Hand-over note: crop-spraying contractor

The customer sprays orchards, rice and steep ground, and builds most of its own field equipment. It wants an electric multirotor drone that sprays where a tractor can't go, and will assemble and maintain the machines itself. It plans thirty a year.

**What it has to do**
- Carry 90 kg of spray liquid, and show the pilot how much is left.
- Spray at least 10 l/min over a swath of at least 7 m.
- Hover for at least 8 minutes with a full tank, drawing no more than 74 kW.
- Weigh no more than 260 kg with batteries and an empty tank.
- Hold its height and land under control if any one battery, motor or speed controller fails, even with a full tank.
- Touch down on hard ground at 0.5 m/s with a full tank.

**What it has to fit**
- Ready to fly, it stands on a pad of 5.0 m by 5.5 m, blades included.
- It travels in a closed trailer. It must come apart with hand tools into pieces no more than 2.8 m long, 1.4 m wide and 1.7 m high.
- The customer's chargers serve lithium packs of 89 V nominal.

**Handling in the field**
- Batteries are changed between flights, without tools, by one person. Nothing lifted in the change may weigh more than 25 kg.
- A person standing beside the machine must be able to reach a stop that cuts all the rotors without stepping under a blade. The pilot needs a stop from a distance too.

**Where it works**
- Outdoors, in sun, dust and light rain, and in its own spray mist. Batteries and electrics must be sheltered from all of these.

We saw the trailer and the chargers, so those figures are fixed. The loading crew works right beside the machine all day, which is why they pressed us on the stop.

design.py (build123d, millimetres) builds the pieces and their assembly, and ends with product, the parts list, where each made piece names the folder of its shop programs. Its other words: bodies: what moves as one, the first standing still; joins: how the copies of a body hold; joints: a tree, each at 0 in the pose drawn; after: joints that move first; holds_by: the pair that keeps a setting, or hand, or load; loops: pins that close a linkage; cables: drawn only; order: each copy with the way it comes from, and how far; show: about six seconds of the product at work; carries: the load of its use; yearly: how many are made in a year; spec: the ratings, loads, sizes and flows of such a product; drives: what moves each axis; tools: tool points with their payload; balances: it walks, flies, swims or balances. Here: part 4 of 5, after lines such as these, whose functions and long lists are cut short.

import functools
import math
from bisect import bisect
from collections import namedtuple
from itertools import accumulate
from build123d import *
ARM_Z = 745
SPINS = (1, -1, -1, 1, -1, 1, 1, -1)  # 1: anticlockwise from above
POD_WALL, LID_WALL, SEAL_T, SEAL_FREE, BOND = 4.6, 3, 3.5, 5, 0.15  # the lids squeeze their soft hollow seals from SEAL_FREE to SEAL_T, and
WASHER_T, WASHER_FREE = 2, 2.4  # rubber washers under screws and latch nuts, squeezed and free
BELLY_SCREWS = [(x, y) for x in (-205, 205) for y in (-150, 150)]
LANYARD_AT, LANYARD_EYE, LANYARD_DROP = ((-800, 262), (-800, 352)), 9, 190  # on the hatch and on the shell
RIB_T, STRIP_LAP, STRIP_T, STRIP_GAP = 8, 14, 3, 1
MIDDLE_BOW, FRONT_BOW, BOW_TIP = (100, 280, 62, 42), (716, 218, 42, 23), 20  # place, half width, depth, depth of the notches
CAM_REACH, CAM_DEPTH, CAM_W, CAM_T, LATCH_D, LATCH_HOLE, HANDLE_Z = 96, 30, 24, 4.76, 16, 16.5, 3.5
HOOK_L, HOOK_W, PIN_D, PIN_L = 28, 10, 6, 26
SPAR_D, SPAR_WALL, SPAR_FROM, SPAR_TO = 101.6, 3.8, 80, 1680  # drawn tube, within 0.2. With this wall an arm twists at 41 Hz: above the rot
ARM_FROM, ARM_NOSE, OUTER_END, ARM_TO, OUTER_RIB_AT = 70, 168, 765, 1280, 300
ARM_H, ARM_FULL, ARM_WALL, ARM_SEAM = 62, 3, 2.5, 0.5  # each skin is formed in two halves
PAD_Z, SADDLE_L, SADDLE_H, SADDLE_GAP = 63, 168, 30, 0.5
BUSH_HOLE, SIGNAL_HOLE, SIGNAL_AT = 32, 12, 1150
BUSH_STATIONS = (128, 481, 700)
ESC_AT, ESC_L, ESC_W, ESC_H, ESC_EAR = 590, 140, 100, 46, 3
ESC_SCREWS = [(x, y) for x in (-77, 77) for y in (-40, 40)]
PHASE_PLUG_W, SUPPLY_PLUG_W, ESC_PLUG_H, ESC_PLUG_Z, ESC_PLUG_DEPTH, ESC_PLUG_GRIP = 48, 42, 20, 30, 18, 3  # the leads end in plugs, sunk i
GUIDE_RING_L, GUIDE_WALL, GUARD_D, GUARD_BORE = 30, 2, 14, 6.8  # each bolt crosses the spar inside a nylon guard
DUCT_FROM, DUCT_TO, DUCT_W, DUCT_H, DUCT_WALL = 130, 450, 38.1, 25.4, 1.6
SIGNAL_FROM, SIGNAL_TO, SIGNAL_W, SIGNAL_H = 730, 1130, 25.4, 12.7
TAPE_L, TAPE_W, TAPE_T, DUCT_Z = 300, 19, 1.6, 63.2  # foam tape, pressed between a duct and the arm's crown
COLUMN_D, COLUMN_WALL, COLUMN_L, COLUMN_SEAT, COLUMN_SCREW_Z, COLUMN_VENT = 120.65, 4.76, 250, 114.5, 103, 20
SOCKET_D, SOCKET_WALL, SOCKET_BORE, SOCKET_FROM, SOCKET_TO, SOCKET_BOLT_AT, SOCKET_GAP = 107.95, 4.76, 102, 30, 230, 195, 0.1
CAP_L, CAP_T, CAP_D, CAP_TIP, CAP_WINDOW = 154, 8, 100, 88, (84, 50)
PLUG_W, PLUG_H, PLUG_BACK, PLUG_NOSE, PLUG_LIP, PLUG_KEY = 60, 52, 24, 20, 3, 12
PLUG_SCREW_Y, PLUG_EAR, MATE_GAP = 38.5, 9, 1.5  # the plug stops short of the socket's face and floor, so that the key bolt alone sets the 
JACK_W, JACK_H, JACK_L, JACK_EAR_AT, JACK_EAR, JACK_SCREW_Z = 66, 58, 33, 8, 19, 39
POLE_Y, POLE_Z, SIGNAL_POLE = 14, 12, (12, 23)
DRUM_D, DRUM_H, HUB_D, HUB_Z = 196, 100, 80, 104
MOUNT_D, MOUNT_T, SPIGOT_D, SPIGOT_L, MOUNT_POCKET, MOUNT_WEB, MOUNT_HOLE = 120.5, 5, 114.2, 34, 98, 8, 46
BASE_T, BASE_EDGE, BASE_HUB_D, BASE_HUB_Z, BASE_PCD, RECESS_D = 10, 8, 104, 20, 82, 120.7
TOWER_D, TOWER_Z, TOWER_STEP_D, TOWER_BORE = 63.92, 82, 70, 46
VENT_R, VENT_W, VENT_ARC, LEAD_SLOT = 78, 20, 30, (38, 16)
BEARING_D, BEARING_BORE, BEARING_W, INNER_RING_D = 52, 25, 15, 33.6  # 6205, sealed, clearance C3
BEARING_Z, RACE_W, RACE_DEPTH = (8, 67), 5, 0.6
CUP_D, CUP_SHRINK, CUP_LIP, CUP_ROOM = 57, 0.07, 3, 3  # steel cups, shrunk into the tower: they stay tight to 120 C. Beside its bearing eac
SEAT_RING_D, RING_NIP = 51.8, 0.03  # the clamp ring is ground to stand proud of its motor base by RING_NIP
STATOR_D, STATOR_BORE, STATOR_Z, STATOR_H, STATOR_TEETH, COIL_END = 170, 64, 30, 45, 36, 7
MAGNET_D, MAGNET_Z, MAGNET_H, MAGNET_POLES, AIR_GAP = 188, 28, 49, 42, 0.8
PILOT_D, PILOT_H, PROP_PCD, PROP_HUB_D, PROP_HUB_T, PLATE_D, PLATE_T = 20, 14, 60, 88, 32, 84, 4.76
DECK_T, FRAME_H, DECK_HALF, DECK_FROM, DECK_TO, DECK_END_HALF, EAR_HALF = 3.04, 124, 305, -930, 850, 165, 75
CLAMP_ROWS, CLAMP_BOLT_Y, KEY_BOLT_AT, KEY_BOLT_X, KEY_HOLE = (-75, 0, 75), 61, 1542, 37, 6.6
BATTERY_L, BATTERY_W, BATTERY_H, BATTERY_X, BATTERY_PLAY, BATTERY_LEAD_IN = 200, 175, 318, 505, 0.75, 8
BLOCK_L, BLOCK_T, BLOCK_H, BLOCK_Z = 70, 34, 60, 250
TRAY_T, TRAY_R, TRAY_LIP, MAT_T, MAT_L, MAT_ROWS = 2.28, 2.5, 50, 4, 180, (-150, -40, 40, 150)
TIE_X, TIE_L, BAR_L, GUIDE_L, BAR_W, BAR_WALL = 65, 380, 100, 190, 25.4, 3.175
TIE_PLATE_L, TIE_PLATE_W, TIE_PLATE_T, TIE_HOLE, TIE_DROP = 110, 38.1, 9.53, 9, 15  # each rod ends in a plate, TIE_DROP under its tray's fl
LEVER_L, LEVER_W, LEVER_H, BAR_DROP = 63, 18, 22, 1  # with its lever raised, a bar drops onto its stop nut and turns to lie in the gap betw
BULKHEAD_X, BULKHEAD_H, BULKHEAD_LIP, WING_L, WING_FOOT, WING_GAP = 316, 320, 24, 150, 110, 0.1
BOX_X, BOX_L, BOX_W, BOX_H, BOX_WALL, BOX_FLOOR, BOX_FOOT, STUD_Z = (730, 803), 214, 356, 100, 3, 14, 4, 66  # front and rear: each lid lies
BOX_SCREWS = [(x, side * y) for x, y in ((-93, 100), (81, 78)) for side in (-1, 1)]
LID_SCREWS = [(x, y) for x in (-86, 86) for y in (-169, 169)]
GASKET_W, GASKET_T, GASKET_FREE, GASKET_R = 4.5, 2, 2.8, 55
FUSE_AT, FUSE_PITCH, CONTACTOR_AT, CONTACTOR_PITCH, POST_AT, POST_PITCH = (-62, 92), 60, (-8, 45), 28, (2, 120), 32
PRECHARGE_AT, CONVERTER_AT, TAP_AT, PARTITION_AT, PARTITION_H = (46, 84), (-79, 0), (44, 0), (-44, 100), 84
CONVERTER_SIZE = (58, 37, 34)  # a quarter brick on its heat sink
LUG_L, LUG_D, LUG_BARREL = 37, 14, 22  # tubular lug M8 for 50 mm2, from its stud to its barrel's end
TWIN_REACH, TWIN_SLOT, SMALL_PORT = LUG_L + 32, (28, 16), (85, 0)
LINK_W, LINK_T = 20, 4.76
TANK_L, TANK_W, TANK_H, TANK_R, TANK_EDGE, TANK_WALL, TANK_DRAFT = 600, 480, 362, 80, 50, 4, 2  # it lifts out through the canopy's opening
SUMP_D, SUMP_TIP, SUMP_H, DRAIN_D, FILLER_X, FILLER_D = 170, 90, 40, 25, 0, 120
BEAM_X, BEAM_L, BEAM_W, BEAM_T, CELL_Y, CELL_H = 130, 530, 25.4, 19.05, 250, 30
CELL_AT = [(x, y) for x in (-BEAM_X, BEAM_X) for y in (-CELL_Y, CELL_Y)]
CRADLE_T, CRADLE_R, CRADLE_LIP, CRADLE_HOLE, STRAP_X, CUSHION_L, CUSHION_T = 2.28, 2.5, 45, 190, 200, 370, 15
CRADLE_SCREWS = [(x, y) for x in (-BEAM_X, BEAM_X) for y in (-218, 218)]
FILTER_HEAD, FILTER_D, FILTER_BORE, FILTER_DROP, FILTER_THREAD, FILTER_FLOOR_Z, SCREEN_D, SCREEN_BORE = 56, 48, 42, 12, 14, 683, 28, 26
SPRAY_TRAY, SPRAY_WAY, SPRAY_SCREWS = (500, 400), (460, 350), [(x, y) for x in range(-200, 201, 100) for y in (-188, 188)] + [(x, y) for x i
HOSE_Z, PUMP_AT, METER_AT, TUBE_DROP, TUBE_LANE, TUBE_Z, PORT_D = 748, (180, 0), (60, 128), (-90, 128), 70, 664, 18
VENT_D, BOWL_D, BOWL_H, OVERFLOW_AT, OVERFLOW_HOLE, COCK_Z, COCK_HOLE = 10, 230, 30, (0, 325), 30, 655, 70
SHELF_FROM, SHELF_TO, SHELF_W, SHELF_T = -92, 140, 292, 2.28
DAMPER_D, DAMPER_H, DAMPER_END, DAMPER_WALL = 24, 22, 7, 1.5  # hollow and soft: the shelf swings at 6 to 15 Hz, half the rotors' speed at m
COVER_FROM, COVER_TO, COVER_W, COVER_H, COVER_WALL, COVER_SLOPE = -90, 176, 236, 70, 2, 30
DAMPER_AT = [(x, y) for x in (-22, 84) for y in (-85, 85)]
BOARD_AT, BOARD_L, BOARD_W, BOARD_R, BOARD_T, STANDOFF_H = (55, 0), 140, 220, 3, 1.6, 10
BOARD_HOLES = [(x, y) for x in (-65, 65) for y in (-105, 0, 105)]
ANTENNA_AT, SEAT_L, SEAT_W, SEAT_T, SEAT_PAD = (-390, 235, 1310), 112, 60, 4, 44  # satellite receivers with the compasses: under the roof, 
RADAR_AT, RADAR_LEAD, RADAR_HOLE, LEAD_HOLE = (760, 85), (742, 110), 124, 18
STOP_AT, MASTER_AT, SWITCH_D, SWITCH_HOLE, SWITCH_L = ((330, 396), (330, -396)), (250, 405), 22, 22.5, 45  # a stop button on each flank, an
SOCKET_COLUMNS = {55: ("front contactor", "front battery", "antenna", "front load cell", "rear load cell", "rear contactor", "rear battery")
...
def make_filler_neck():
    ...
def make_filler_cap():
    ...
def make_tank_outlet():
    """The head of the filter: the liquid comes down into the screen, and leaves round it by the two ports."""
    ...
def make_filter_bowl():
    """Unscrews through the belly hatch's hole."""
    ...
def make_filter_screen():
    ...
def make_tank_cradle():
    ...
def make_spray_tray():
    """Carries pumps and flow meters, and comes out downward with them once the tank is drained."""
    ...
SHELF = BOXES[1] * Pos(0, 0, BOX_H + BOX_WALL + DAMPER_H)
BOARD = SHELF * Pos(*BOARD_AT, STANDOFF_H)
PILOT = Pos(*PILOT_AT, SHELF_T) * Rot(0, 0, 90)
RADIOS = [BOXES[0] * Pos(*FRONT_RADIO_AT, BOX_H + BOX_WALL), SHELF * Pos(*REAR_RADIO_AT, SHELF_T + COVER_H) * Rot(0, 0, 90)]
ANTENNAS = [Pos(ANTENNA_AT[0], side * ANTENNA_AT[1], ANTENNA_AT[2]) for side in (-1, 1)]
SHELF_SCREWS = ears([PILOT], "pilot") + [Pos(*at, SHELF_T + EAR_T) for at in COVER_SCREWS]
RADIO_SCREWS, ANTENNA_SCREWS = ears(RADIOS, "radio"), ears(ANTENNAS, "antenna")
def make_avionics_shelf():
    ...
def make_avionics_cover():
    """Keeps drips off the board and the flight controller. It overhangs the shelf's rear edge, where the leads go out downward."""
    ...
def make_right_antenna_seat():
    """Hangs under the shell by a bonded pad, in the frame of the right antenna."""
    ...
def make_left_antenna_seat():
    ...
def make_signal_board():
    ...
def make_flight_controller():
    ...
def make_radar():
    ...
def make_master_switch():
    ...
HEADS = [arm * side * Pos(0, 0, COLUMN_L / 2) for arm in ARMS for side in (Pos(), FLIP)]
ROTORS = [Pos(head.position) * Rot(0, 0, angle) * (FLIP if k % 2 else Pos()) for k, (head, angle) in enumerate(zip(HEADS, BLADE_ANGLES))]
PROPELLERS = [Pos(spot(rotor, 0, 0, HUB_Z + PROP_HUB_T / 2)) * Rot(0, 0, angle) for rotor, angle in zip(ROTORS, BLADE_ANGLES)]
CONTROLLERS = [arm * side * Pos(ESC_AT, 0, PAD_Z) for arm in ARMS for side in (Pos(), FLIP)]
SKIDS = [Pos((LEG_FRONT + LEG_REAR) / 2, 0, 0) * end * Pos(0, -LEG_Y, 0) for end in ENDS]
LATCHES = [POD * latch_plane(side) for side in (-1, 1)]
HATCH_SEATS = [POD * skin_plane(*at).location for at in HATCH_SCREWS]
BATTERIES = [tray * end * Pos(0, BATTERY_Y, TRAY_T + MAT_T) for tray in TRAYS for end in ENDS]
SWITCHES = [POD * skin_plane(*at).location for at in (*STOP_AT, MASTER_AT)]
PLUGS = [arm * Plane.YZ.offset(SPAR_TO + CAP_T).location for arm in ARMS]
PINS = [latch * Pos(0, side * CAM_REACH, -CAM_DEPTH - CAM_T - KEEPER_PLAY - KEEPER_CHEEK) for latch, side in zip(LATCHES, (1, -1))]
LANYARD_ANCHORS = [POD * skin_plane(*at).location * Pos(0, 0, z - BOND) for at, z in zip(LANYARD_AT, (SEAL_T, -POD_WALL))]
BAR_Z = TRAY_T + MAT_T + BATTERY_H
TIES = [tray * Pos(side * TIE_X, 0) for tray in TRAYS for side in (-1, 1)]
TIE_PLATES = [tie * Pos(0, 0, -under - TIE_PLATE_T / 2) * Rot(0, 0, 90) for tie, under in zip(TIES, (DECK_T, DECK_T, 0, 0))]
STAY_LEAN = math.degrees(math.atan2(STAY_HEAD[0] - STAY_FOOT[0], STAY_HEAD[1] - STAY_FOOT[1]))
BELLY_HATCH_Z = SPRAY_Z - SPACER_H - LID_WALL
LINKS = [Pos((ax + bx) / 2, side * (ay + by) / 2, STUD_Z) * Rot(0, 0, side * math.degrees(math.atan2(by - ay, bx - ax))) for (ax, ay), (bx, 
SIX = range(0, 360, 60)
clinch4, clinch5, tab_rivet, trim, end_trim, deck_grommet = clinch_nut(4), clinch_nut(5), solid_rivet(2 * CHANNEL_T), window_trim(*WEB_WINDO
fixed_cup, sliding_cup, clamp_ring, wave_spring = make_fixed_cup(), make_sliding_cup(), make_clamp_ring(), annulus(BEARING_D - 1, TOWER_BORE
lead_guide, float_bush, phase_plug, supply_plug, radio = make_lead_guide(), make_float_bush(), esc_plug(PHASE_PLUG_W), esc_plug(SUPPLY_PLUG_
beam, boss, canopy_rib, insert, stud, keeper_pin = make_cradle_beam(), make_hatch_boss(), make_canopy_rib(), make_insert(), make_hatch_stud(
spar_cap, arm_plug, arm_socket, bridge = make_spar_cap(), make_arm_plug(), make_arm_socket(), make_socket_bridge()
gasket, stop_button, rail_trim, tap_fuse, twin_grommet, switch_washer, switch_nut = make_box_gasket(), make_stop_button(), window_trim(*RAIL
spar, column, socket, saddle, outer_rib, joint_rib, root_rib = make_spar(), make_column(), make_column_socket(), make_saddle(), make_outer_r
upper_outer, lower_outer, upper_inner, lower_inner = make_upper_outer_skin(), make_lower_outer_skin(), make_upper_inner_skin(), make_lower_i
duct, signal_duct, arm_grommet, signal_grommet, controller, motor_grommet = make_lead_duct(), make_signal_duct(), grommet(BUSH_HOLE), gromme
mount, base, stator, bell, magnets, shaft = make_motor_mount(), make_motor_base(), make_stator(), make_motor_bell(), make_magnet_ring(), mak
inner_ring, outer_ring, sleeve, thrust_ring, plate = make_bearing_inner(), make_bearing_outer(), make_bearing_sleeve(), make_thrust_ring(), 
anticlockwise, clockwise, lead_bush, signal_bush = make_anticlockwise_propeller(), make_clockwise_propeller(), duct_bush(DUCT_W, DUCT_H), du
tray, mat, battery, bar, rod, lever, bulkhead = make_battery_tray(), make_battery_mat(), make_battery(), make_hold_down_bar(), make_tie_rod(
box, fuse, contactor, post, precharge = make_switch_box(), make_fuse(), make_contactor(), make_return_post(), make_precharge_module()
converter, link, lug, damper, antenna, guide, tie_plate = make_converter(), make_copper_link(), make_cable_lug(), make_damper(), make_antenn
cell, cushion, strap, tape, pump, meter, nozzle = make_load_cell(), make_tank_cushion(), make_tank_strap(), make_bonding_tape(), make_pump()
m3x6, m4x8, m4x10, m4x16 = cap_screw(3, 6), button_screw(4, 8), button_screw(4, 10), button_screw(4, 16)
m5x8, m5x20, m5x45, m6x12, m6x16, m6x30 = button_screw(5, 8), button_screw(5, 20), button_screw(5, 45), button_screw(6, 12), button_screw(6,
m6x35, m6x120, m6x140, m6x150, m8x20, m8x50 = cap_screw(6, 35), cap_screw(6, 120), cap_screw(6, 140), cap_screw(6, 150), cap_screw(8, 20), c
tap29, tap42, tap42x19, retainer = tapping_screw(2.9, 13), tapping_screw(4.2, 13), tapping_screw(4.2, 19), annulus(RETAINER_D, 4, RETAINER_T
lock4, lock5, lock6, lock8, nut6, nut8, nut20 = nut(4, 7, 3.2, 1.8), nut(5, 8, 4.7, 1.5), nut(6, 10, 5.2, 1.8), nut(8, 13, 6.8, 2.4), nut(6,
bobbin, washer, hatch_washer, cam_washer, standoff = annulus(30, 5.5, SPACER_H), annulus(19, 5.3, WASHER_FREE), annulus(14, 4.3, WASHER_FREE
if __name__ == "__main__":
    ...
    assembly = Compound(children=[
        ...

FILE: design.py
        *[latch * Pos(0, 0, -CAM_DEPTH - CAM_T - 1) * FLIP * m4x10 for latch in LATCHES],  # Cam screw
        LATCHES[0] * make_right_backing(),  # Right backing-1
        LATCHES[1] * make_left_backing(),  # Left backing-1
        LATCHES[0] * make_right_keeper(),  # Right keeper-1
        LATCHES[1] * make_left_keeper(),  # Left keeper-1
        *[place * keeper_pin for place in PINS],  # Keeper pin
        *[arm * spar for arm in ARMS],  # Spar
        *[place * Pos(0, 0, -CAP_T) * spar_cap for place in PLUGS],  # Spar cap
        *[place * arm_plug for place in PLUGS],  # Arm plug
        *[place * Pos(side * PLUG_SCREW_Y, 0, PLUG_LIP) * tap29 for place in PLUGS for side in (-1, 1)],  # Plug screw
        *[arm * Pos(SOCKET_BOLT_AT - GUIDE_RING_L / 2, 0, 0) * Rot(0, -90, 0) * lead_guide for arm in ARMS],  # Lead guide
        *[arm * column for arm in ARMS],  # Column
        *[arm * socket for arm in ARMS],  # Column socket
        *[arm * Pos(SOCKET_BOLT_AT, -SOCKET_D / 2, 0) * Rot(90, 0, 0) * m6x120 for arm in ARMS],  # Socket bolt
        *[arm * Pos(SOCKET_BOLT_AT, SOCKET_D / 2, 0) * Rot(-90, 0, 0) * lock6 for arm in ARMS],  # Socket nut
        *[arm * Plane.YZ.offset(OUTER_RIB_AT).location * outer_rib for arm in ARMS],  # Outer rib
        *[arm * Plane.YZ.offset(x).location * joint_rib for arm in ARMS for x in (OUTER_END - RIB_T, OUTER_END + ARM_SEAM)],  # Joint rib
        *[arm * Plane.YZ.offset(ARM_TO - RIB_T).location * root_rib for arm in ARMS],  # Root rib
        *[arm * side * saddle for arm in ARMS for side in (Pos(), FLIP)],  # Saddle
        *[arm * upper_outer for arm in ARMS],  # Upper outer skin
        *[arm * FLIP * lower_outer for arm in ARMS],  # Lower outer skin
        *[arm * upper_inner for arm in ARMS],  # Upper inner skin
        *[arm * FLIP * lower_inner for arm in ARMS],  # Lower inner skin
        *[arm * Pos((DUCT_FROM + DUCT_TO) / 2, 0, -DUCT_Z - DUCT_H / 2) * duct for arm in ARMS],  # Lead duct
        *[arm * Pos((SIGNAL_FROM + SIGNAL_TO) / 2, 0, -DUCT_Z - SIGNAL_H / 2) * signal_duct for arm in ARMS],  # Signal duct
        *[arm * Pos(x, 0, -DUCT_Z) * tape for x in ((DUCT_FROM + DUCT_TO) / 2, (OUTER_END + SIGNAL_TO) / 2) for arm in ARMS],  # Bonding tape
        *[arm * Pos(x, 0, -DUCT_Z - DUCT_H / 2) * end * lead_bush for arm in ARMS for x, end in zip((DUCT_TO, DUCT_FROM), ENDS)],  # Lead bush
        *[arm * Pos(x, 0, -DUCT_Z - SIGNAL_H / 2) * end * signal_bush for arm in ARMS for x, end in zip((SIGNAL_TO, SIGNAL_FROM), ENDS)],  # Signal bush
        *[arm * side * Pos(BUSH_STATIONS[k], 0, ARM_H) * arm_grommet for arm in ARMS for side, k in ((Pos(), 0), (Pos(), 1), (Pos(), 2), (FLIP, 2))],  # Arm grommet
        *[arm * FLIP * Pos(SIGNAL_AT, 0, ARM_H) * signal_grommet for arm in ARMS],  # Signal grommet
        *[place * controller for place in CONTROLLERS],  # Controller
        *[place * ENDS[1] * Pos(ESC_L / 2, 0) * phase_plug for place in CONTROLLERS],  # Phase plug
        *[place * Pos(ESC_L / 2, 0) * supply_plug for place in CONTROLLERS],  # Supply plug
        *[place * Pos(*at, ESC_EAR) * tap42 for place in CONTROLLERS for at in ESC_SCREWS],  # Controller screw
        *[head * mount for head in HEADS],  # Motor mount
        *[head * Rot(0, 0, turn) * Pos(COLUMN_D / 2, 0, COLUMN_SCREW_Z - COLUMN_L / 2) * Rot(0, 90, 0) * m6x12 for head in HEADS for turn in SIX],  # Mount screw
        *[head * base for head in HEADS],  # Motor base
        *[head * Rot(0, 0, turn + 30) * Pos(BASE_PCD / 2, 0, MOUNT_T - MOUNT_WEB) * FLIP * m8x20 for head in HEADS for turn in SIX],  # Base screw
        *[head * Pos(VENT_R, 0, 0) * motor_grommet for head in HEADS],  # Motor grommet
        *[head * Pos(0, 0, STATOR_Z) * stator for head in HEADS],  # Stator
        *[head * Pos(0, 0, CUP_Z[0]) * FLIP * fixed_cup for head in HEADS],  # Fixed cup
        *[head * Pos(0, 0, CUP_Z[1]) * sliding_cup for head in HEADS],  # Sliding cup
        *[head * Pos(0, 0, MOUNT_T - RING_NIP) * clamp_ring for head in HEADS],  # Clamp ring
        *[head * Pos(0, 0, CUP_Z[1] + CUP_LIP) * wave_spring for head in HEADS],  # Wave spring
        *[head * Pos(0, 0, z) * outer_ring for head in HEADS for z in BEARING_Z],  # Bearing outer ring
        *[rotor * Pos(0, 0, z) * inner_ring for rotor in ROTORS for z in BEARING_Z],  # Bearing inner ring
        *[rotor * Pos(0, 0, BEARING_Z[0] + BEARING_W) * sleeve for rotor in ROTORS],  # Bearing sleeve
        *[rotor * Pos(0, 0, TOWER_Z) * thrust_ring for rotor in ROTORS],  # Thrust ring
        *[rotor * shaft for rotor in ROTORS],  # Motor shaft
        *[rotor * Pos(0, 0, BEARING_Z[0]) * FLIP * nut20 for rotor in ROTORS],  # Shaft nut
        *[rotor * bell for rotor in ROTORS],  # Motor bell
        *[rotor * Pos(0, 0, MAGNET_Z) * magnets for rotor in ROTORS],  # Magnet ring
        *[place * anticlockwise for place, spin in zip(PROPELLERS, SPINS) if spin > 0],  # Anticlockwise propeller
        *[place * clockwise for place, spin in zip(PROPELLERS, SPINS) if spin < 0],  # Clockwise propeller
        *[rotor * Pos(0, 0, HUB_Z + PROP_HUB_T) * plate for rotor in ROTORS],  # Propeller plate
        *[rotor * Rot(0, 0, turn) * Pos(PROP_PCD / 2, 0, HUB_Z + PROP_HUB_T + PLATE_T) * m8x50 for rotor in ROTORS for turn in SIX],  # Hub bolt
        *[place * tray for place in TRAYS],  # Battery tray
        REST * make_battery_rest(),  # Battery rest-1
        *[seat * m4x8 for seat in TRAY_SEATS + REST_SEATS],  # Tray screw
        *[place * Pos(0, y, TRAY_T) * mat for place in TRAYS for y in MAT_ROWS],  # Battery mat
        *[place * battery for place in BATTERIES],  # Battery
        *[place * tie_plate for place in TIE_PLATES],  # Tie plate
        *[tie * Pos(0, 0, TIE_L - TIE_DROP) * rod for tie in TIES],  # Tie rod
        *[place * Pos(0, 0, TRAY_T + BAR_W / 2) * guide for place in TRAYS],  # Battery guide
        *[tie * Pos(0, 0, TRAY_T + BAR_W) * nut6 for tie in TIES],  # Rod lock nut
        *[tie * Pos(0, 0, BAR_Z - BAR_DROP) * FLIP * lock6 for tie in TIES],  # Bar stop nut
        *[tie * Pos(0, 0, BAR_Z + BAR_W / 2) * Rot(0, 0, 90) * bar for tie in TIES],  # Hold-down bar
        *[tie * Pos(0, 0, BAR_Z + BAR_W) * lever for tie in TIES],  # Cam lever
        *[place * bulkhead for place in BULKHEADS],  # Bulkhead
        *[seat * m4x8 for seat in BULKHEAD_SEATS],  # Bulkhead screw
        *[place * box for place in BOXES],  # Switch box
        *[place * Pos(*at, BOX_WALL) * m4x16 for place in BOXES for at in BOX_SCREWS],  # Box screw
        *[place * at * deck_grommet for place in BOXES for at in (*WALL_PORTS, Pos(*SMALL_PORT, BOX_WALL))],  # Box grommet
        *[place * Pos(*at, BOX_WALL) * FLIP * twin_grommet for place in BOXES for at in TWIN_PORTS],  # Twin grommet
        *[place * Pos(0, 0, BOX_H - GASKET_T) * gasket for place in BOXES],  # Box gasket
        *[place * at * fuse for place in BOXES for at in FUSES],  # Fuse
        *[place * at * contactor for place in BOXES for at in CONTACTORS],  # Contactor
        *[place * at * post for place in BOXES for at in POSTS],  # Return post
        *[place * at * precharge for place in BOXES for at in PRECHARGES],  # Pre-charge module
        *[place * CONVERTER * converter for place in BOXES],  # Converter
        *[place * TAP * tap_fuse for place in BOXES],  # Tap fuse
        *[place * at * tap42 for place in BOXES for at in GEAR_SCREWS],  # Gear screw
        *[place * at * link for place in BOXES for at in LINKS],  # Copper link
        *[place * Pos(x, side * y, STUD_Z + LINK_T) * nut8 for place in BOXES for side in (-1, 1) for x, y in LINK_ENDS],  # Link nut
        *[place * at * lug for place in BOXES for at in LUGS],  # Cable lug
        *[place * at * Pos(0, 0, LINK_T) * nut8 for place in BOXES for at in LUGS],  # Lug nut
        BOXES[0] * Pos(0, 0, BOX_H) * make_switch_lid(),  # Switch lid-1
        BOXES[1] * Pos(0, 0, BOX_H) * make_avionics_lid(),  # Avionics lid-1
        *[place * Pos(*at, BOX_H + BOX_WALL) * tap42 for place in BOXES for at in LID_SCREWS],  # Lid screw
        *[SHELF * Pos(*at, -DAMPER_H) * damper for at in DAMPER_AT],  # Damper
        *[SHELF * Pos(*at, z) * side * m4x8 for z, side in ((-DAMPER_H - BOX_WALL, FLIP), (SHELF_T, Pos())) for at in DAMPER_AT],  # Damper screw
        SHELF * make_avionics_shelf(),  # Avionics shelf-1

        *[SHELF * Pos(*BOARD_AT) * Pos(*at) * standoff for at in BOARD_HOLES],  # Standoff
        BOARD * make_signal_board(),  # Signal board-1
        *[BOARD * Pos(*at, BOARD_T) * m3x6 for at in BOARD_HOLES],  # Board screw
        SHELF * PILOT * make_flight_controller(),  # Flight controller-1
        *[place * antenna for place in ANTENNAS],  # Antenna
        ANTENNAS[0] * make_right_antenna_seat(),  # Right antenna seat-1
        ANTENNAS[1] * make_left_antenna_seat(),  # Left antenna seat-1
        *[at * Pos(0, 0, -EAR_T - SEAT_T) * FLIP * m4x16 for at in ANTENNA_SCREWS],  # Antenna bolt
        *[at * lock4 for at in ANTENNA_SCREWS],  # Antenna nut
        SHELF * Pos(0, 0, SHELF_T) * make_avionics_cover(),  # Avionics cover-1
        *[SHELF * at * m4x10 for at in SHELF_SCREWS],  # Shelf screw
        *[SHELF * Pos(*at) * FLIP * clinch4 for at in plan(SHELF_SCREWS)],  # Shelf nut
        *[place * radio for place in RADIOS],  # Radio
        *[at * m4x16 for at in RADIO_SCREWS],  # Lid bolt
        *[at * Pos(0, 0, -EAR_T - wall) * FLIP * lock4 for at, wall in zip(RADIO_SCREWS, (BOX_WALL, BOX_WALL, COVER_WALL, COVER_WALL))],  # Lid nut
        RADAR * make_radar(),  # Terrain radar-1
        *[seat * stop_button for seat in SWITCHES[:2]],  # Stop button
        SWITCHES[2] * make_master_switch(),  # Master switch-1
        *[seat * Pos(0, 0, -POD_WALL - WASHER_T) * switch_washer for seat in SWITCHES],  # Switch washer
        *[seat * Pos(0, 0, -POD_WALL - WASHER_T) * FLIP * switch_nut for seat in SWITCHES],  # Switch nut
        *[at * m4x10 for at in ears([RADAR], "radar")],  # Belly screw
        Pos(0, 0, SPRAY_Z) * make_spray_tray(),  # Spray tray-1
        *[Pos(*at, SPRAY_Z) * FLIP * m4x10 for at in SPRAY_SCREWS],  # Spray tray screw
        *[Pos(*at, SPRAY_Z) * FLIP * clinch4 for at in PUMP_NUTS],  # Pump nut
        *[Pos(*at, LOW_Z) * clinch4 for at in NOZZLE_NUTS],  # Nozzle nut
        *[Pos(*at, UNDER_Z) * clinch5 for at in BELLY_SCREWS],  # Belly hatch nut
        Pos(0, 0, BELLY_HATCH_Z) * make_belly_hatch(),  # Belly hatch-1
        *[Pos(*at, SPRAY_Z - SPACER_H) * bobbin for at in BELLY_SCREWS],  # Belly hatch spacer
        *[Pos(*at, BELLY_HATCH_Z - WASHER_T) * washer for at in BELLY_SCREWS],  # Belly hatch washer
        *[Pos(*at, BELLY_HATCH_Z - WASHER_T) * FLIP * m5x45 for at in BELLY_SCREWS],  # Belly hatch screw
        *[place * nozzle for place in NOZZLES],  # Nozzle
        *[at * m4x10 for at in ears(NOZZLES, "nozzle")],  # Nozzle screw
        *[place * pump for place in PUMPS],  # Pump
        *[place * meter for place in METERS],  # Flow meter
        *[at * m4x10 for at in ears(PUMPS, "pump") + ears(METERS, "meter")],  # Pump screw
        *[place * cell for place in CELLS],  # Load cell
        *[at * m4x10 for at in ears(CELLS, "cell")],  # Cell screw
        *[Pos(side * BEAM_X, 0, CRADLE_Z - BEAM_T / 2) * Rot(0, 0, 90) * beam for side in (-1, 1)],  # Cradle beam
        Pos(0, 0, CRADLE_Z) * make_tank_cradle(),  # Tank cradle-1
        *[Pos(*at, CRADLE_Z) * m6x30 for at in CELL_AT],  # Beam screw
        *[Pos(*at, CRADLE_Z + CRADLE_T) * m6x16 for at in CRADLE_SCREWS],  # Cradle screw
        *[Pos(side * BEAM_X, 0, CRADLE_Z + CRADLE_T) * cushion for side in (-1, 1)],  # Tank cushion
        Pos(0, 0, TANK_Z) * make_tank(),  # Tank-1
        Pos(0, 0, TANK_Z - SUMP_H) * make_tank_outlet(),  # Tank outlet-1
        Pos(0, 0, FILTER_FLOOR_Z) * make_filter_screen(),  # Filter screen-1
        Pos(0, 0, FILTER_FLOOR_Z) * make_filter_bowl(),  # Filter bowl-1
        Pos(FILLER_X, 0, TANK_Z + TANK_H) * make_filler_neck(),  # Filler neck-1
        Pos(FILLER_X, 0, TANK_Z + TANK_H) * make_filler_cap(),  # Filler cap-1
        *[Pos(side * STRAP_X, 0, TANK_Z) * strap for side in (-1, 1)],  # Tank strap
    ])


# ---------------------------------------------------------------- cables and hoses

def cable(d, finish, *corners):
    """A lead along straights between the corners, bent to three diameters' radius."""
    corners, radius = [Vector(c) for c in corners], 3.05 * d
    ways = [(b - a).normalized() for a, b in zip(corners, corners[1:])]
    points = [(corners[0], ways[0])]
    for corner, a, b in zip(corners[1:], ways, ways[1:]):
        half = a.get_angle(b) / 2
        reach = max(radius * sin(half) / cos(half), d)
        points += [(corner - a * reach, a), (corner + b * reach, b)] if half < 20 else [
            (corner - a * reach, a), (corner + (b - a).normalized() * radius * (1 / cos(half) - 1), (a + b).normalized()), (corner + b * reach, b)]
    points.append((corners[-1], ways[-1]))
    kept = [p for p, q in zip(points, points[1:]) if (q[0] - p[0]).length > 1.5] + points[-1:]
    return {"d": d, "finish": finish, "through": [["frame", [round(v, 2) for v in p], [round(v, 4) for v in w]] for p, w in kept]}


BLACK, RED, GREY, CLEAR = "black rubber", "#b3201c plastic", "#5a5d61 plastic", "#c9d6dc plastic"
GLAND_Z, GLAND_X = PAD_Z + ESC_PLUG_Z, ESC_L / 2 + ESC_PLUG_GRIP


def phase_leads(corner):
    """Three abreast in the duct and at a motor, and bunched where they pass the arm's grommets."""
    arm, winding, gland, duct, leads = ARMS[corner], COLUMN_L / 2 + STATOR_Z - COIL_END, ESC_AT - GLAND_X, -DUCT_Z - DUCT_H / 2, []
    for k, out in ((-1, 3), (0, -4), (1, 3)):
        y, row, near, far = 7.5 * k, 10.3 * k, BUSH_STATIONS[0] - out, BUSH_STATIONS[1] + out
        upper = [(gland, y, GLAND_Z - out), (far, y, GLAND_Z - out), (far, y, 17 - out), (near, y, 17 - out), (near, y, GLAND_Z - 7), (VENT_R, row, GLAND_Z + 6), (VENT_R, row, winding)]
        lower = [(gland, row, -GLAND_Z), (gland - 15, row, -GLAND_Z), (DUCT_TO + 14, row, duct), (VENT_R, row, duct), (VENT_R, row, -winding)]
        leads += [cable(10, BLACK, *[spot(arm, *p) for p in route]) for route in (upper, lower)]
    return leads


def spar_leads(corner):
    """From an arm's plug past its key bolt, and out to each controller: plus, minus and signal. The lower signal lead leaves early, and runs on in its duct."""
    arm, duct, bush, leads = ARMS[corner], DUCT_Z + SIGNAL_H / 2, BUSH_STATIONS[2], []
    for up in (1, -1):
        for d, wide, high, narrow in ((10, POLE_Y, up * POLE_Z, 7.5), (10, -POLE_Y, up * POLE_Z, -7.5), (4, up * SIGNAL_POLE[0], SIGNAL_POLE[1], 0)):
            rest = [(bush + 200, POLE_Z), (bush, POLE_Z), (bush, GLAND_Z + 2), (ESC_AT + GLAND_X, GLAND_Z + 2)]
            if up < 0 and not narrow:
                rest = [(SIGNAL_AT + 60, 26), (SIGNAL_AT + 2, 26), (SIGNAL_AT + 2, duct), (SIGNAL_FROM - 8, duct), (bush - 14, GLAND_Z + 2), rest[-1]]
            leads.append(cable(d, BLACK, *[spot(arm, x, wide, high) for x in (SPAR_TO + CAP_T - PLUG_BACK, KEY_BOLT_AT - 80)], *[spot(arm, x, narrow, up * z) for x, z in rest]))
    return leads


def to_socket(corner, lane, wide, high):
    """From a lane between the decks into the back of an arm's socket."""
    arm = ARMS[corner]
    return [spot(arm, x, wide, high) for x in ((lane - spot(arm, 0, wide).Y) / way(arm, 1).Y, SPAR_TO + CAP_T + PLUG_LIP + MATE_GAP + JACK_L)]


def supply_leads(corner):
    """The string at a corner feeds that corner's lower motor and the upper motor across the diagonal. The two turn opposite ways, so losing both leaves pitch, roll and yaw in balance."""
    end, side = CORNERS[corner]
    box, far, over, leads = BOXES[end < 0], CORNERS.index((-end, -side)), ARM_Z + 27, []
    crossing = {(1, 1): over, (1, -1): ARM_Z + POLE_Z, (-1, -1): ARM_Z, (-1, 1): ARM_Z - POLE_Z}[end, side]  # the four long pairs change sides over one another, behind the rear web
    for (x, y), pole, swing in zip(OUTLETS, (1, -1), (0, POLE_Z)):
        def from_box(shift, lane, z, first):
            at, gathered = side * end * (y + shift), box.position.X - end * 20
            return [spot(box, x + LUG_L, at, LUG_Z), spot(box, x + TWIN_REACH, at, LUG_Z), spot(box, x + TWIN_REACH, at, first - box.position.Z), (gathered, lane, first), (gathered - end * 50, lane, z)]

        short, near, across = (middle + 6 * pole * end for middle in (side * 27, side * (39 - 12 * end), -side * (39 - 12 * end)))
        leads.append(cable(10, BLACK, *from_box(5.2, short, ARM_Z - POLE_Z, ARM_Z - POLE_Z - swing), *to_socket(corner, short, pole * POLE_Y, -POLE_Z)))
        if end > 0:
            run = [(420, near, ARM_Z), (330, near, over), (-310, near, over), (-390, near, crossing), (-570, across, crossing)]
        else:
            run = [(-610, near, ARM_Z), (-570, near, crossing), (-390, across, crossing), (-310, across, over), (330, across, over), (400, across, ARM_Z + POLE_Z)]
        leads.append(cable(10, BLACK, *from_box(-5.2, near, ARM_Z, ARM_Z + swing), *run, *to_socket(far, across, pole * POLE_Y, POLE_Z)))
    return leads


def battery_block(end, side, x, z=0):
    """A point in line with the middle of a battery's socket block; x is toward the switch box."""
    return spot(TRAYS[end < 0], x, side * end * (BATTERY_Y + (BATTERY_W + BLOCK_T) / 2), TRAY_T + MAT_T + BLOCK_Z + z)


def box_leads(corner):
    end, side = CORNERS[corner]
    box, string, stud, top = BOXES[end < 0], side * end, STUD_Z + 16, BOX_FLOOR + 22
    local = lambda *route: [spot(box, x, string * y, z) for x, y, z in route]
    arch = lambda finish, a, b, high=92: cable(3, finish, *local(a, (*a[:2], high), (*b[:2], high), b))
    outside = BOX_W / 2 + 44
    leads = [cable(13, finish, *[battery_block(end, side, BLOCK_L / 2 + out, z) for out in (0, 34)], *local((x, outside, LUG_Z), (x, y + LUG_L, LUG_Z)))
             for (x, y), finish, z in zip(INLETS, (RED, BLACK), (-15, 15))]
    leads += [arch(RED, (PRECHARGE_AT[0] + x, PRECHARGE_AT[1], top), (*at, stud)) for at, x in ((LINK_ENDS[1], -6), (OUTLETS[0], 6))]
    leads.append(cable(3, GREY, *local((PRECHARGE_AT[0] - 14, PRECHARGE_AT[1] - 9, 27), (CONTACTOR_AT[0] + 23, CONTACTOR_AT[1] + 17, 27))))
    tap_in, tap_out = ((TAP_AT[0] + x, 9, top) for x in (-5, 5))
    if string > 0:  # the converter is fed ahead of the contactor, and the pump behind it
        inputs = [(CONVERTER_AT[0] + x, 12, BOX_FLOOR + 34) for x in (8, -8)]
        return leads + [arch(RED, (*LINK_ENDS[0], stud), tap_in), arch(RED, tap_out, inputs[0], 62), arch(BLACK, (*INLETS[1], stud), inputs[1], 96)]
    port = spot(box, SMALL_PORT[0] - 4, 0, 26)
    low, lane = HOSE_Z - 30, OUTLETS[0][1]
    pump = cable(5, RED, spot(box, TAP_AT[0] + 10, 0, 26), port, (port.X, 0, low), (port.X - end * 50, lane, low), (end * 600, lane, low), (end * 400, 0, low), (end * (PUMP_AT[0] + 35), 0, low))
    return leads + [arch(RED, (*OUTLETS[0], stud), tap_in), arch(BLACK, (*OUTLETS[1], stud), tap_out, 96), pump]


def signal_leads():
    """From the signal board's sockets over the shelf's rear edge, and forward between the decks in three layers."""
    plug, leads = BOARD_T + 10, []

    def lead(use, side, rest, lane=None, d=4, finish=GREY, level=None):
        x, y = BOARD_SOCKETS[use, side]
        layer, lane = 1 - round(x / max(SOCKET_COLUMNS)), lane or side * (66 + 5 * (abs(y) - SOCKET_ROW) / SOCKET_PITCH)
        start, drop = spot(BOARD, x, y, plug), DECK_FROM - 26 - 6 * layer
        high, z = start.Z + 20 + 6 * layer, level or ARM_Z + 22 + 6 * (2 - layer)
        leads.append(cable(d, finish, start, (start.X, start.Y, high), (drop, lane, high), (drop, lane, z), *rest(lane, z)))

    def arch(use, side, to, rise, d):
        start = spot(BOARD, *BOARD_SOCKETS[use, side], plug)
        leads.append(cable(d, GREY, start, (start.X, start.Y, start.Z + rise), (to.X, to.Y, start.Z + rise), to))

    def into_box(box, x, y, height, *inside):
        port = spot(box, SMALL_PORT[0] + x, y, height)
        return lambda lane, z: [(max(port.X - 50, DECK_FROM + 14), lane, z), (port.X, port.Y, z), port, *[spot(box, *at, height) for at in inside]]

    def onto_front_lid(unit):
        return lambda lane, z: [(DECK_TO + 12, lane, z), (DECK_TO + 12, lane, unit.Z), (unit.X, lane, unit.Z), unit]

    def to_switch(seat, x, *shift):
        hand = math.copysign(1, seat.position.Y)
        return lambda lane, z: [(x, lane, z), (x, hand * 160, z), (x, hand * (RAIL_Y - 40), ARM_Z), (x, hand * (DECK_HALF + 25), ARM_Z), spot(seat, *shift, -SWITCH_L - 20), spot(seat, *shift, -SWITCH_L)]

    for corner, (end, side) in enumerate(CORNERS):
        name, string, (x, y) = "front" if end > 0 else "rear", side * end, (end * BEAM_X, side * CELL_Y)
        for up, level in ((1, "upper"), (-1, "lower")):
            lead(f"{name} {level} controller", side, lambda lane, z: to_socket(corner, lane, up * SIGNAL_POLE[0], SIGNAL_POLE[1]), finish=BLACK)
        lead(f"{name} load cell", side, lambda lane, z: [(end * 30 - 60, lane, z), *[(end * 30, side * 50, h) for h in (z, TOP_Z + 14)], (x, side * 160, TOP_Z + 14), (x, y - side * 24, TOP_Z + 14)])
        lead(f"{name} contactor", side, into_box(BOXES[end < 0], 0, string * 4.6, 28, (SMALL_PORT[0], string * 62), (PRECHARGE_AT[0] + 15, string * (PRECHARGE_AT[1] - 7))))
    for k, side in enumerate((1, -1)):
        pump, meter, front = PUMPS[1 - k].position, METERS[k].position, battery_block(1, side, -BLOCK_L / 2, 10)
        gap = BATTERY_PORTS[k][0]
        lead("pump", side, lambda lane, z: [(pump.X - 50, lane, z), (pump.X, side * 70, HOSE_Z), (pump.X, side * 35, HOSE_Z)])
        lead("flow meter", side, lambda lane, z: [(meter.X - 70, lane, z), (meter.X - 18, side * 92, HOSE_Z - 10), (meter.X - 18, meter.Y - side * 20, HOSE_Z - 10)])
        lead("front battery", side, lambda lane, z: [(gap - 40, lane, z), *[(*BATTERY_PORTS[k], h) for h in (z, front.Z)], (gap, front.Y, front.Z), front])
        lead("rear battery", side, lambda lane, z: [(DECK_FROM - 26, side * (BOX_W / 2 + 20), z), *[battery_block(-1, side, BLOCK_L / 2 + out) for out in (60, 0)]], level=TOP_Z + BOX_H)
        antenna = spot(ANTENNAS[side > 0], -20, -side * 15, 8)
        lead("antenna", side, lambda lane, z: [(DECK_FROM - 26, side * 260, z), (-520, side * 330, z), (-520, side * 300, 1200), (-470, side * 190, antenna.Z), antenna], level=TOP_Z + BOX_H - 8)
        lead("converter", side, into_box(BOXES[k], 3.6, 0, 41, (CONVERTER_AT[0] + CONVERTER_SIZE[1] / 2, 0)), side * 72, 6, RED)
        arch("flight controller", side, spot(SHELF * PILOT, -side * 17, -10, 30), 40, 6)
    for side, seat in zip((1, -1), SWITCHES):
        for k in range(4):
            lead(f"stop button {k + 1}", side, to_switch(seat, SWITCH_WINDOW_X + 12.5 - 5 * k, 6.5 - 4.4 * k, 0), side * (78 + 5 * k), finish=RED)
    for k, side in ((4, -1), (5, 1)):
        lead("master switch", side, to_switch(SWITCHES[2], SWITCH_WINDOW_X + 12.5 - 5 * k, 6.5 - 4.4 * (k - 4), 0), 78 + 5 * k, finish=RED)
    rear = spot(RADIOS[1], 0, -18, 8)
    lead("radio", 1, lambda lane, z: [(DECK_FROM - 75, lane, z), (DECK_FROM - 75, 0, rear.Z), rear], level=TOP_Z + BOX_H)
    lead("radio", -1, onto_front_lid(spot(RADIOS[0], 0, 18, 8)))
    lead("radar", 1, lambda lane, z: [(RADAR_LEAD[0] - 60, lane, z), (*RADAR_LEAD, z), (*RADAR_LEAD, UNDER_Z)], 66)
    return leads


def tubes(k):
    """Tank to pump, pump to flow meter, and from there under the lower deck to a nozzle."""
    end, side, nozzle = ENDS[k], 1 - 2 * k, NOZZLES[k] * Pos(0, 0, UNDER_Z - TUBE_Z)
    drop, turn = spot(end, *TUBE_DROP), (side * TUBE_LANE - nozzle.position.Y) / way(nozzle, 0, 1).Y
    runs = ([spot(end, x, 0, HOSE_Z) for x in (45, PUMP_AT[0] - 55)],
            [spot(end, *at, HOSE_Z) for at in ((PUMP_AT[0], 55), (PUMP_AT[0], METER_AT[1]), (METER_AT[0] + 50, METER_AT[1]))],
            [spot(end, METER_AT[0] - 50, METER_AT[1], HOSE_Z), (drop.X, drop.Y, HOSE_Z), (drop.X, drop.Y, TUBE_Z), (drop.X - 90, side * TUBE_LANE, TUBE_Z), spot(nozzle, 0, turn), spot(nozzle, 0, 30)])
    return [cable(12, CLEAR, *run) for run in runs]


def lanyard():
    """Keeps the rear hatch, which hangs on it beside the pod while the batteries are changed."""
    a, b = (spot(anchor, 0, 0, 3 - LANYARD_EYE) for anchor in LANYARD_ANCHORS)
    aft, drop = Vector(-20, 0, 0), Vector(0, 0, -LANYARD_DROP)
    return cable(2, GREY, a, a + aft, a + aft + drop, (b.X - 20, b.Y - 30, a.Z - LANYARD_DROP), b + aft, b)


def overflow_hose():
    z = TANK_Z + TANK_H + BOWL_H / 3
    return cable(16, CLEAR, (FILLER_X, BOWL_D / 2 + 23, z), (*OVERFLOW_AT, z), (*OVERFLOW_AT, COCK_Z))


# ---------------------------------------------------------------- the product

def copies(piece, count, group=0):
    """The names of count copies, the group-th lot of that size."""
    return [f"{piece}-{group * count + k + 1}" for k in range(count)]


def put(names, towards=None, travel=150, **more):
    step = {"put": [names] if isinstance(names, str) else names, **more}
    return {**step, "from": [round(v, 6) for v in towards], "travel": travel} if towards else step


def made(name, material, finish, **more):
    return {name: {"folder": name.lower().replace(" ", "_").replace("-", "_"), "material": material, "finish": finish, **more}}


def bought(name, what, finish, material, grams, **more):
    return {name: {"bought": what, "finish": finish, "material": material, "grams": grams, **more}}


def thread(male, d, pitch, start, end):
    return {"male": male, "d": d, "pitch": pitch, "from": list(start), "to": list(end)}


def studs(*places):
    return [thread(True, 8, 1.25, (*at, STUD_Z - BOX_FLOOR + 16), (*at, STUD_Z - BOX_FLOOR)) for at in places]


UP, DOWN = Vector(0, 0, 1), Vector(0, 0, -1)
ALU, SHEET_ALU, PROFILE_ALU = "aluminium 6061-T6", "aluminium 5052-H32", "aluminium 6063-T6"
GREEN, CHARCOAL, GLOSS_BLACK, ANODISED = "#1c9247 paint", "#303236 paint", "#1d1e21 paint", "#202124 anodised"
ROTOR_NAMES = [f"{corner} {level} rotor" for corner in ("front right", "rear right", "front left", "rear left") for level in ("upper", "lower")]
PROPELLER_NAMES = [f"{'Anticlockwise' if spin > 0 else 'Clockwise'} propeller-{SPINS[:k + 1].count(spin)}" for k, spin in enumerate(SPINS)]
SHOULDER_NAMES = [f"{corner} shoulder" for corner in ("Front right", "Rear right", "Front left", "Rear left")]
BRACKET_NAMES = [name.replace("shoulder", "bracket") for name in SHOULDER_NAMES]
STRIP_NAMES = ["Tail strip-1", *[f"{part} strip-{k}" for part in ("Rear", "Middle", "Front", "Nose") for k in (1, 2)]]
MOTOR_KIT = "frameless outrunner motor kit 170 x 45, 30 rpm/V, for 24 cells, 10 kW rated, 18 kW peak"
LID_STAY, CAM_LATCH = "damped telescopic lid stay 8/18 that locks at full stroke, 120 stroke", "quarter-turn lever latch with detents, 16 mm barrel"
CONNECTOR = "a keyed blind-mate connector: four poles of 250 A, six signal poles, 250 V, sealed"


def motor_steps(k):
    out, one = way(HEADS[k], 0, 0, 1), lambda piece: f"{piece}-{k + 1}"
    bearing = lambda n: [f"Bearing outer ring-{2 * k + n}", f"Bearing inner ring-{2 * k + n}"]
    return [{"group": f"bell {k + 1}", "steps": [put(one("Motor bell")), put(one("Magnet ring"), -out), put(one("Motor shaft"), out)]},
            {"group": f"motor {k + 1}", "steps": [
                put(one("Motor base")), put(one("Fixed cup"), -out), put(one("Sliding cup"), out), put(bearing(1), -out), put(one("Bearing sleeve"), out), put(one("Wave spring"), out), put(bearing(2), out),
                put(one("Motor grommet"), -out), put(one("Stator"), out),
                put(one("Thrust ring"), out), put(f"@bell {k + 1}", out), put(one("Shaft nut"), -out), put(one("Clamp ring"), -out), put(one("Motor mount"), -out), put(copies("Base screw", 6, k), -out)]}]


def arm_steps(corner):
    arm, one = ARMS[corner], lambda piece: f"{piece}-{corner + 1}"
    inboard, across, grommets = way(arm, 1), way(arm, 0, 1), copies("Arm grommet", 4, corner)
    steps = [put(one("Column")), put(one("Column socket"), inboard), put(f"@spar {corner + 1}", inboard, 250),
             put(one("Socket bolt"), -across), put(one("Socket nut"), across),
             *[put(name, inboard, 1480) for name in (one("Outer rib"), *copies("Joint rib", 2, corner), one("Root rib"))],
             put([one("Upper outer skin"), one("Upper inner skin")], UP), put([one("Lower outer skin"), one("Lower inner skin")], DOWN),
             put([*grommets[:3], f"Saddle-{2 * corner + 1}"], UP), put([grommets[3], one("Signal grommet"), f"Saddle-{2 * corner + 2}", one("Bonding tape"), f"Bonding tape-{corner + 5}"], DOWN),
             put([f"@Lead duct {corner + 1}", f"@Signal duct {corner + 1}"], DOWN)]
    ducts = [{"group": f"{kind} duct {corner + 1}", "steps": [put(one(f"{kind} duct")), *[put(name, inboard * side, 20) for name, side in zip(copies(f"{kind} bush", 2, corner), (1, -1))]]} for kind in ("Lead", "Signal")]
    for k, out in ((2 * corner, UP), (2 * corner + 1, DOWN)):
        steps += [put(f"Controller-{k + 1}", out), put(copies("Controller screw", 4, k), out), put(f"@motor {k + 1}", out)]
        steps += [put(name, way(HEADS[k] * Rot(0, 0, turn), 1), 40) for name, turn in zip(copies("Mount screw", 6, k), SIX)]
    # The motors' leads and the plug's loom are drawn through the spar, and plugged into the controllers
    steps += [put(one("Arm plug"), inboard, 40), put(copies("Plug screw", 2, corner), inboard, 40), put(copies("Phase plug", 2, corner), -inboard, 25), put(copies("Supply plug", 2, corner), inboard, 25)]
    spar = {"group": f"spar {corner + 1}", "steps": [put(one("Spar")), put(one("Lead guide"), -inboard), put(one("Spar cap"), inboard, CAP_L + 20)]}
    return [*motor_steps(2 * corner), *motor_steps(2 * corner + 1), *ducts, spar, {"group": f"arm {corner + 1}", "steps": steps}]


def latch_steps(k):
    out = way(LATCHES[k], 0, 0, 1)
    return [put(f"{('Right', 'Left')[k]} backing-1", -out, 40), put([f"Latch housing-{k + 1}", f"Latch handle-{k + 1}"], out, 60), *[put(f"{piece}-{k + 1}", -out, 40) for piece in ("Latch washer", "Latch nut", "Latch cam", "Cam washer", "Cam screw")]]


def bay_steps(k):
    """A battery tray with its bulkhead; the rear one leans on its rest, and gets its tie plates once the welds are cold."""
    steps = [put(f"Battery tray-{k + 1}"), put(f"Bulkhead-{k + 1}", way(BULKHEADS[k], 0, 0, -1), 180)]
    return {"group": f"bay {k + 1}", "steps": steps + [put("Battery rest-1", way(REST, 0, 0, -1)), put(copies("Tie plate", 2, 1), (1, 0, 0), 40)] * k}


def in_bays(*lots):
    """Puts pieces (name, count, travel) into each battery tray, square to its floor."""
    return [put(copies(piece, count, k), way(tray, 0, 0, 1), travel) for k, tray in enumerate(TRAYS) for piece, count, travel in lots]

def order():
    roof, left, past_rest = way(POD, 0, 0, 1), Vector(0, 1, 0), [[0, 0, 10], [-40, 0, 0], [0, 0, 240]]
    frame = [
        {"group": "top", "steps": [put("Upper deck-1"), put([*copies("Clamp nut", 28), "Deck grommet-2", "Deck grommet-3"], UP), put(copies("Upper nut", len(UPPER_NUTS)) + copies("Deck stiffener", 2) + copies("Tie plate", 2), DOWN), put(copies("Stiffener rivet", 10), UP)]},
        *[{"group": f"socket {k + 1}", "steps": [put(f"Arm socket-{k + 1}"), put(copies("Float bush", 2, k), -way(arm, 1), 20)]} for k, arm in enumerate(ARMS)],
        put("Lower deck-1"), put([*copies("Lower nut", len(LOWER_NUTS)), *copies("Nozzle nut", 4), *copies("Tub nut", 6), "Deck grommet-1"], UP), put([*copies("Side rail", 2), "Front web-1", "Rear web-1"], UP),
        put(copies("Cross web", 3), UP), put(copies("Rivet", len(RIVETS)), DOWN), *[put(copies("Tab rivet", len(TAB_HOLES), k), way(rail, 0, 1), 20) for k, rail in enumerate(RAILS)],
        *[put(f"Rail trim-{k + 1}", way(rail, 0, -1), 20) for k, rail in enumerate(RAILS)], *[put(name, way(web, 0, -1), 20) for name, web in zip(copies("Web trim", 3), WEBS)], *[put(copies("End trim", 2, k), way(web, 0, -1), 20) for k, web in enumerate(END_WEBS)],
        put(copies("Socket bridge", 4), UP), put(copies("Bridge screw", 8), DOWN), put(copies("Arm clamp", 4), UP),
        *[put(copies("Web screw", 4, k), way(RAIL_SEATS[4 * k], 0, 0, 1), 30) for k in range(4)], *[put(copies("Web screw", 2, 8 + k), way(END_SEATS[2 * k], 0, 0, 1), 30) for k in range(4)],
        put("@top", UP), put(copies("Rivet", len(RIVETS), 1), UP),
        put(copies("Clamp bolt", 8), DOWN, 160),  # these and the skid bolts stay slack until the arms are in
        put("Terrain radar-1", DOWN), put(copies("Belly screw", 2), DOWN)]
    tank = [
        bay_steps(0), bay_steps(1), put("@bay 1", UP), put("@bay 2", UP),
        put(copies("Load cell", 4), UP), put(copies("Cell screw", 8) + copies("Tray screw", 8), UP, 400),
        *[put(copies("Bulkhead screw", 3, k), path=[[0, 0, 60], [end * 2 * BULKHEAD_LIP, 0, 0], [0, 0, 340]]) for k, end in enumerate((1, -1))],
        put("Stay anchor-1", (-1, 0, 0)), put(copies("Anchor screw", 4), (1, 0, 0)), put(copies("Anchor nut", 4), (-1, 0, 0)),
        put(copies("Cradle beam", 2), UP), put(copies("Beam screw", 4), UP), put("Tank cradle-1", UP, 350), put(copies("Cradle screw", 4) + copies("Tank cushion", 2), UP, 350),
        {"group": "tank", "steps": [put("Tank-1"), put("Tank outlet-1", DOWN), put("Filler neck-1", UP), put("Filler cap-1", UP)]}]
    ports = [way(box * at, 0, 0, 1) for box in BOXES for at in (*WALL_PORTS, Pos())]
    electrics = [
        put("Switch box-1", UP, 250), put("Switch box-2", path=past_rest), put(copies("Box screw", 8) + copies("Twin grommet", 8), UP), *[put(name, out, 110 if out.Z > 0.5 else 20) for name, out in zip(copies("Box grommet", 10), ports)],
        put([n for piece, count in (("Fuse", 4), ("Contactor", 4), ("Return post", 4), ("Pre-charge module", 4), ("Converter", 2), ("Tap fuse", 2)) for n in copies(piece, count)], UP),
        put(copies("Gear screw", 40), UP), put(copies("Copper link", 4) + copies("Cable lug", 16), UP), put(copies("Link nut", 8) + copies("Lug nut", 16) + copies("Box gasket", 2), UP),
        {"group": "front lid", "steps": [put("Switch lid-1"), put("Radio-1", UP), put(copies("Lid bolt", 2), UP), put(copies("Lid nut", 2), DOWN)]},
        {"group": "cover", "steps": [put("Avionics cover-1"), put("Radio-2", UP), put(copies("Lid bolt", 2, 1), UP), put(copies("Lid nut", 2, 1), DOWN)]},
        {"group": "shelf", "steps": [put("Avionics shelf-1"), put(copies("Standoff", 6) + copies("Shelf nut", 6), DOWN)]},
        {"group": "rear lid", "steps": [put("Avionics lid-1"), put(copies("Damper", 4), UP), put(copies("Damper screw", 4), DOWN)]},
        put("@front lid", UP), put("@rear lid", path=past_rest), put("@shelf", path=past_rest), put(copies("Damper screw", 4, 1), UP),
        put("Signal board-1", UP), put(copies("Board screw", 6), UP), put("Flight controller-1", UP), put(copies("Shelf screw", 2), UP), put("@cover", UP), put([f"Shelf screw-{k}" for k in range(3, 7)], UP),
        *in_bays(("Battery guide", 1, 350), ("Tie rod", 2, 150), ("Rod lock nut", 2, 380), ("Bar stop nut", 2, 80), ("Battery mat", 4, 380)),
        put(["Stay rod-1", "Stay cylinder-1"], (sin(STAY_LEAN), 0, cos(STAY_LEAN))), put("Stay bolt-1", -left, 60), put("Stay nut-1", left, 60)]
    spray = [{"group": "spray", "steps": [
        put("Spray tray-1"), put(copies("Pump nut", 8), DOWN), put(copies("Belly hatch nut", 4), UP), put(copies("Pump", 2) + copies("Flow meter", 2), UP), put(copies("Pump screw", 8), UP)]}]
    pod = [
        put([f"{name}-1" for name in BRACKET_NAMES], UP), put(copies("Bracket screw", 8), UP),
        put(copies("Tub spacer", 6), DOWN), put("Tub-1", DOWN, 450), put(copies("Tub washer", 6), DOWN), put(copies("Tub screw", 6), DOWN),
        put("@spray", DOWN, 200), put(copies("Spray tray screw", len(SPRAY_SCREWS)) + copies("Belly hatch spacer", 4), DOWN),
        put("Belly hatch-1", DOWN), put(copies("Belly hatch washer", 4), DOWN), put(copies("Belly hatch screw", 4), DOWN),
        *[step for k, skid in enumerate(SKIDS) for step in (
            {"group": f"skid {k + 1}", "steps": [put(f"Skid-{k + 1}"), put(copies("Skid foot", 2, k), UP), put(copies("Leg screw", 2, k), way(skid * leg_seats()[0], 0, 0, 1), 40)]}, put(f"@skid {k + 1}", DOWN))],
        put(copies("Skid bolt", 16), DOWN, 170), put(STRIP_NAMES, roof, 450),
        *[{"group": f"antenna {k + 1}", "steps": [put(f"{hand} antenna seat-1"), put(f"Antenna-{k + 1}", -side * left), put(copies("Antenna bolt", 2, k), DOWN), put(copies("Antenna nut", 2, k), UP, 20)]}
          for k, (hand, side) in enumerate((("Right", -1), ("Left", 1)))],
        {"group": "hinge", "steps": [put("Hinge bracket-1"), put("Gooseneck-1", (1, 0, 0)), put("Hinge bolt-1", -left, 150), put("Hinge nut-1", left, 40)]},
        {"group": "roof", "steps": [
            put("Upper shell-1"), put(["Canopy seal-1", "Hatch seal-1"], roof),
            *[put(f"{piece}-{k + 1}", way(seat, 0, 0, out), 30) for k, seat in enumerate(HATCH_SEATS) for piece, out in (("Hatch boss", -1), ("Hatch insert", 1), ("Hatch retainer", 1))],
            *[step for hand, side in (("Right", -1), ("Left", 1)) for step in (put(f"{hand} window-1", path=[[0, -side * 150, 0], [0, 0, -600]]), put(f"{hand} window seal-1", side * left))],
            put("@hinge", DOWN, 700), put(["@antenna 1", "@antenna 2"], DOWN, 60), put("Lanyard anchor-2", way(LANYARD_ANCHORS[1], 0, 0, -1), 30), *latch_steps(0), *latch_steps(1),
            *[put(name, way(seat, 0, 0, out), 60) for k, (seat, switch) in enumerate(zip(SWITCHES, ("Stop button-1", "Stop button-2", "Master switch-1")))
              for name, out in ((switch, 1), (f"Switch washer-{k + 1}", -1), (f"Switch nut-{k + 1}", -1))]]},
        put("@roof", roof, 700), put("Stay bolt-2", -left, 60), put("Stay nut-2", left, 60),
        put(copies("Lid screw", 8), UP, 500), *in_bays(("Battery", 2, 750), ("Hold-down bar", 2, 400), ("Cam lever", 2, 400)),  # through the openings, as in service
        put("@tank", path=[[0, 0, CRADLE_LIP], [8, 0, 0], [0, 0, 750]]), put(copies("Tank strap", 2), in_place="tied"), put("Filter screen-1", DOWN), put("Filter bowl-1", DOWN),
        put(copies("Nozzle", 2), DOWN), put(copies("Nozzle screw", 4), DOWN),
        *[step for k, (name, latch, side) in enumerate(zip(("Right", "Left"), LATCHES, (1, -1))) for step in (
            put(f"{name} keeper-1", way(latch, 0, side), 40), put(f"Keeper pin-{k + 1}", path=[list(way(latch, 0, 0, -PIN_L - 5)), [0, side * 100, 0], [0, 0, 400]]))],
        put("Front bow-1", way(POD * bow_plane(FRONT_BOW[0]).location, 0, 1)),
        {"group": "canopy lid", "steps": [put("Canopy-1"), put(copies("Canopy rib", 2), -roof), put("Middle bow-1", -roof)]}, put("@canopy lid", roof, 500),
        {"group": "hatch", "steps": [put("Rear hatch-1"), put("Lanyard anchor-1", way(LANYARD_ANCHORS[0], 0, 0, -1), 30)]},
        put("@hatch", roof, 350), *[put(f"{piece}-{k + 1}", way(seat, 0, 0, 1), 40) for k, seat in enumerate(HATCH_SEATS) for piece in ("Hatch washer", "Hatch screw")],
        *[put(f"{name}-1", -way(arm, 1), 350) for name, arm in zip(SHOULDER_NAMES, ARMS)], put("Right strake-1", (-0.8, -0.6, 0)), put("Left strake-1", (-0.8, 0.6, 0))]
    sockets = [put(names, -way(arm, 1), 480) for k, arm in enumerate(ARMS) for names in (f"@socket {k + 1}", copies("Float screw", 2, k))]  # through the clamps, as in service
    arms = [step for k, arm in enumerate(ARMS) for step in (*arm_steps(k), put(f"@arm {k + 1}", -way(arm, 1), 480))] + [put(copies("Skid bolt", 4, 4), DOWN, 170)]
    propellers = [put(names, way(head, 0, 0, 1), 80) for k, head in enumerate(HEADS) for names in (PROPELLER_NAMES[k], f"Propeller plate-{k + 1}", copies("Hub bolt", 6, k))]
    return frame + tank + electrics + spray + pod + sockets + arms + propellers
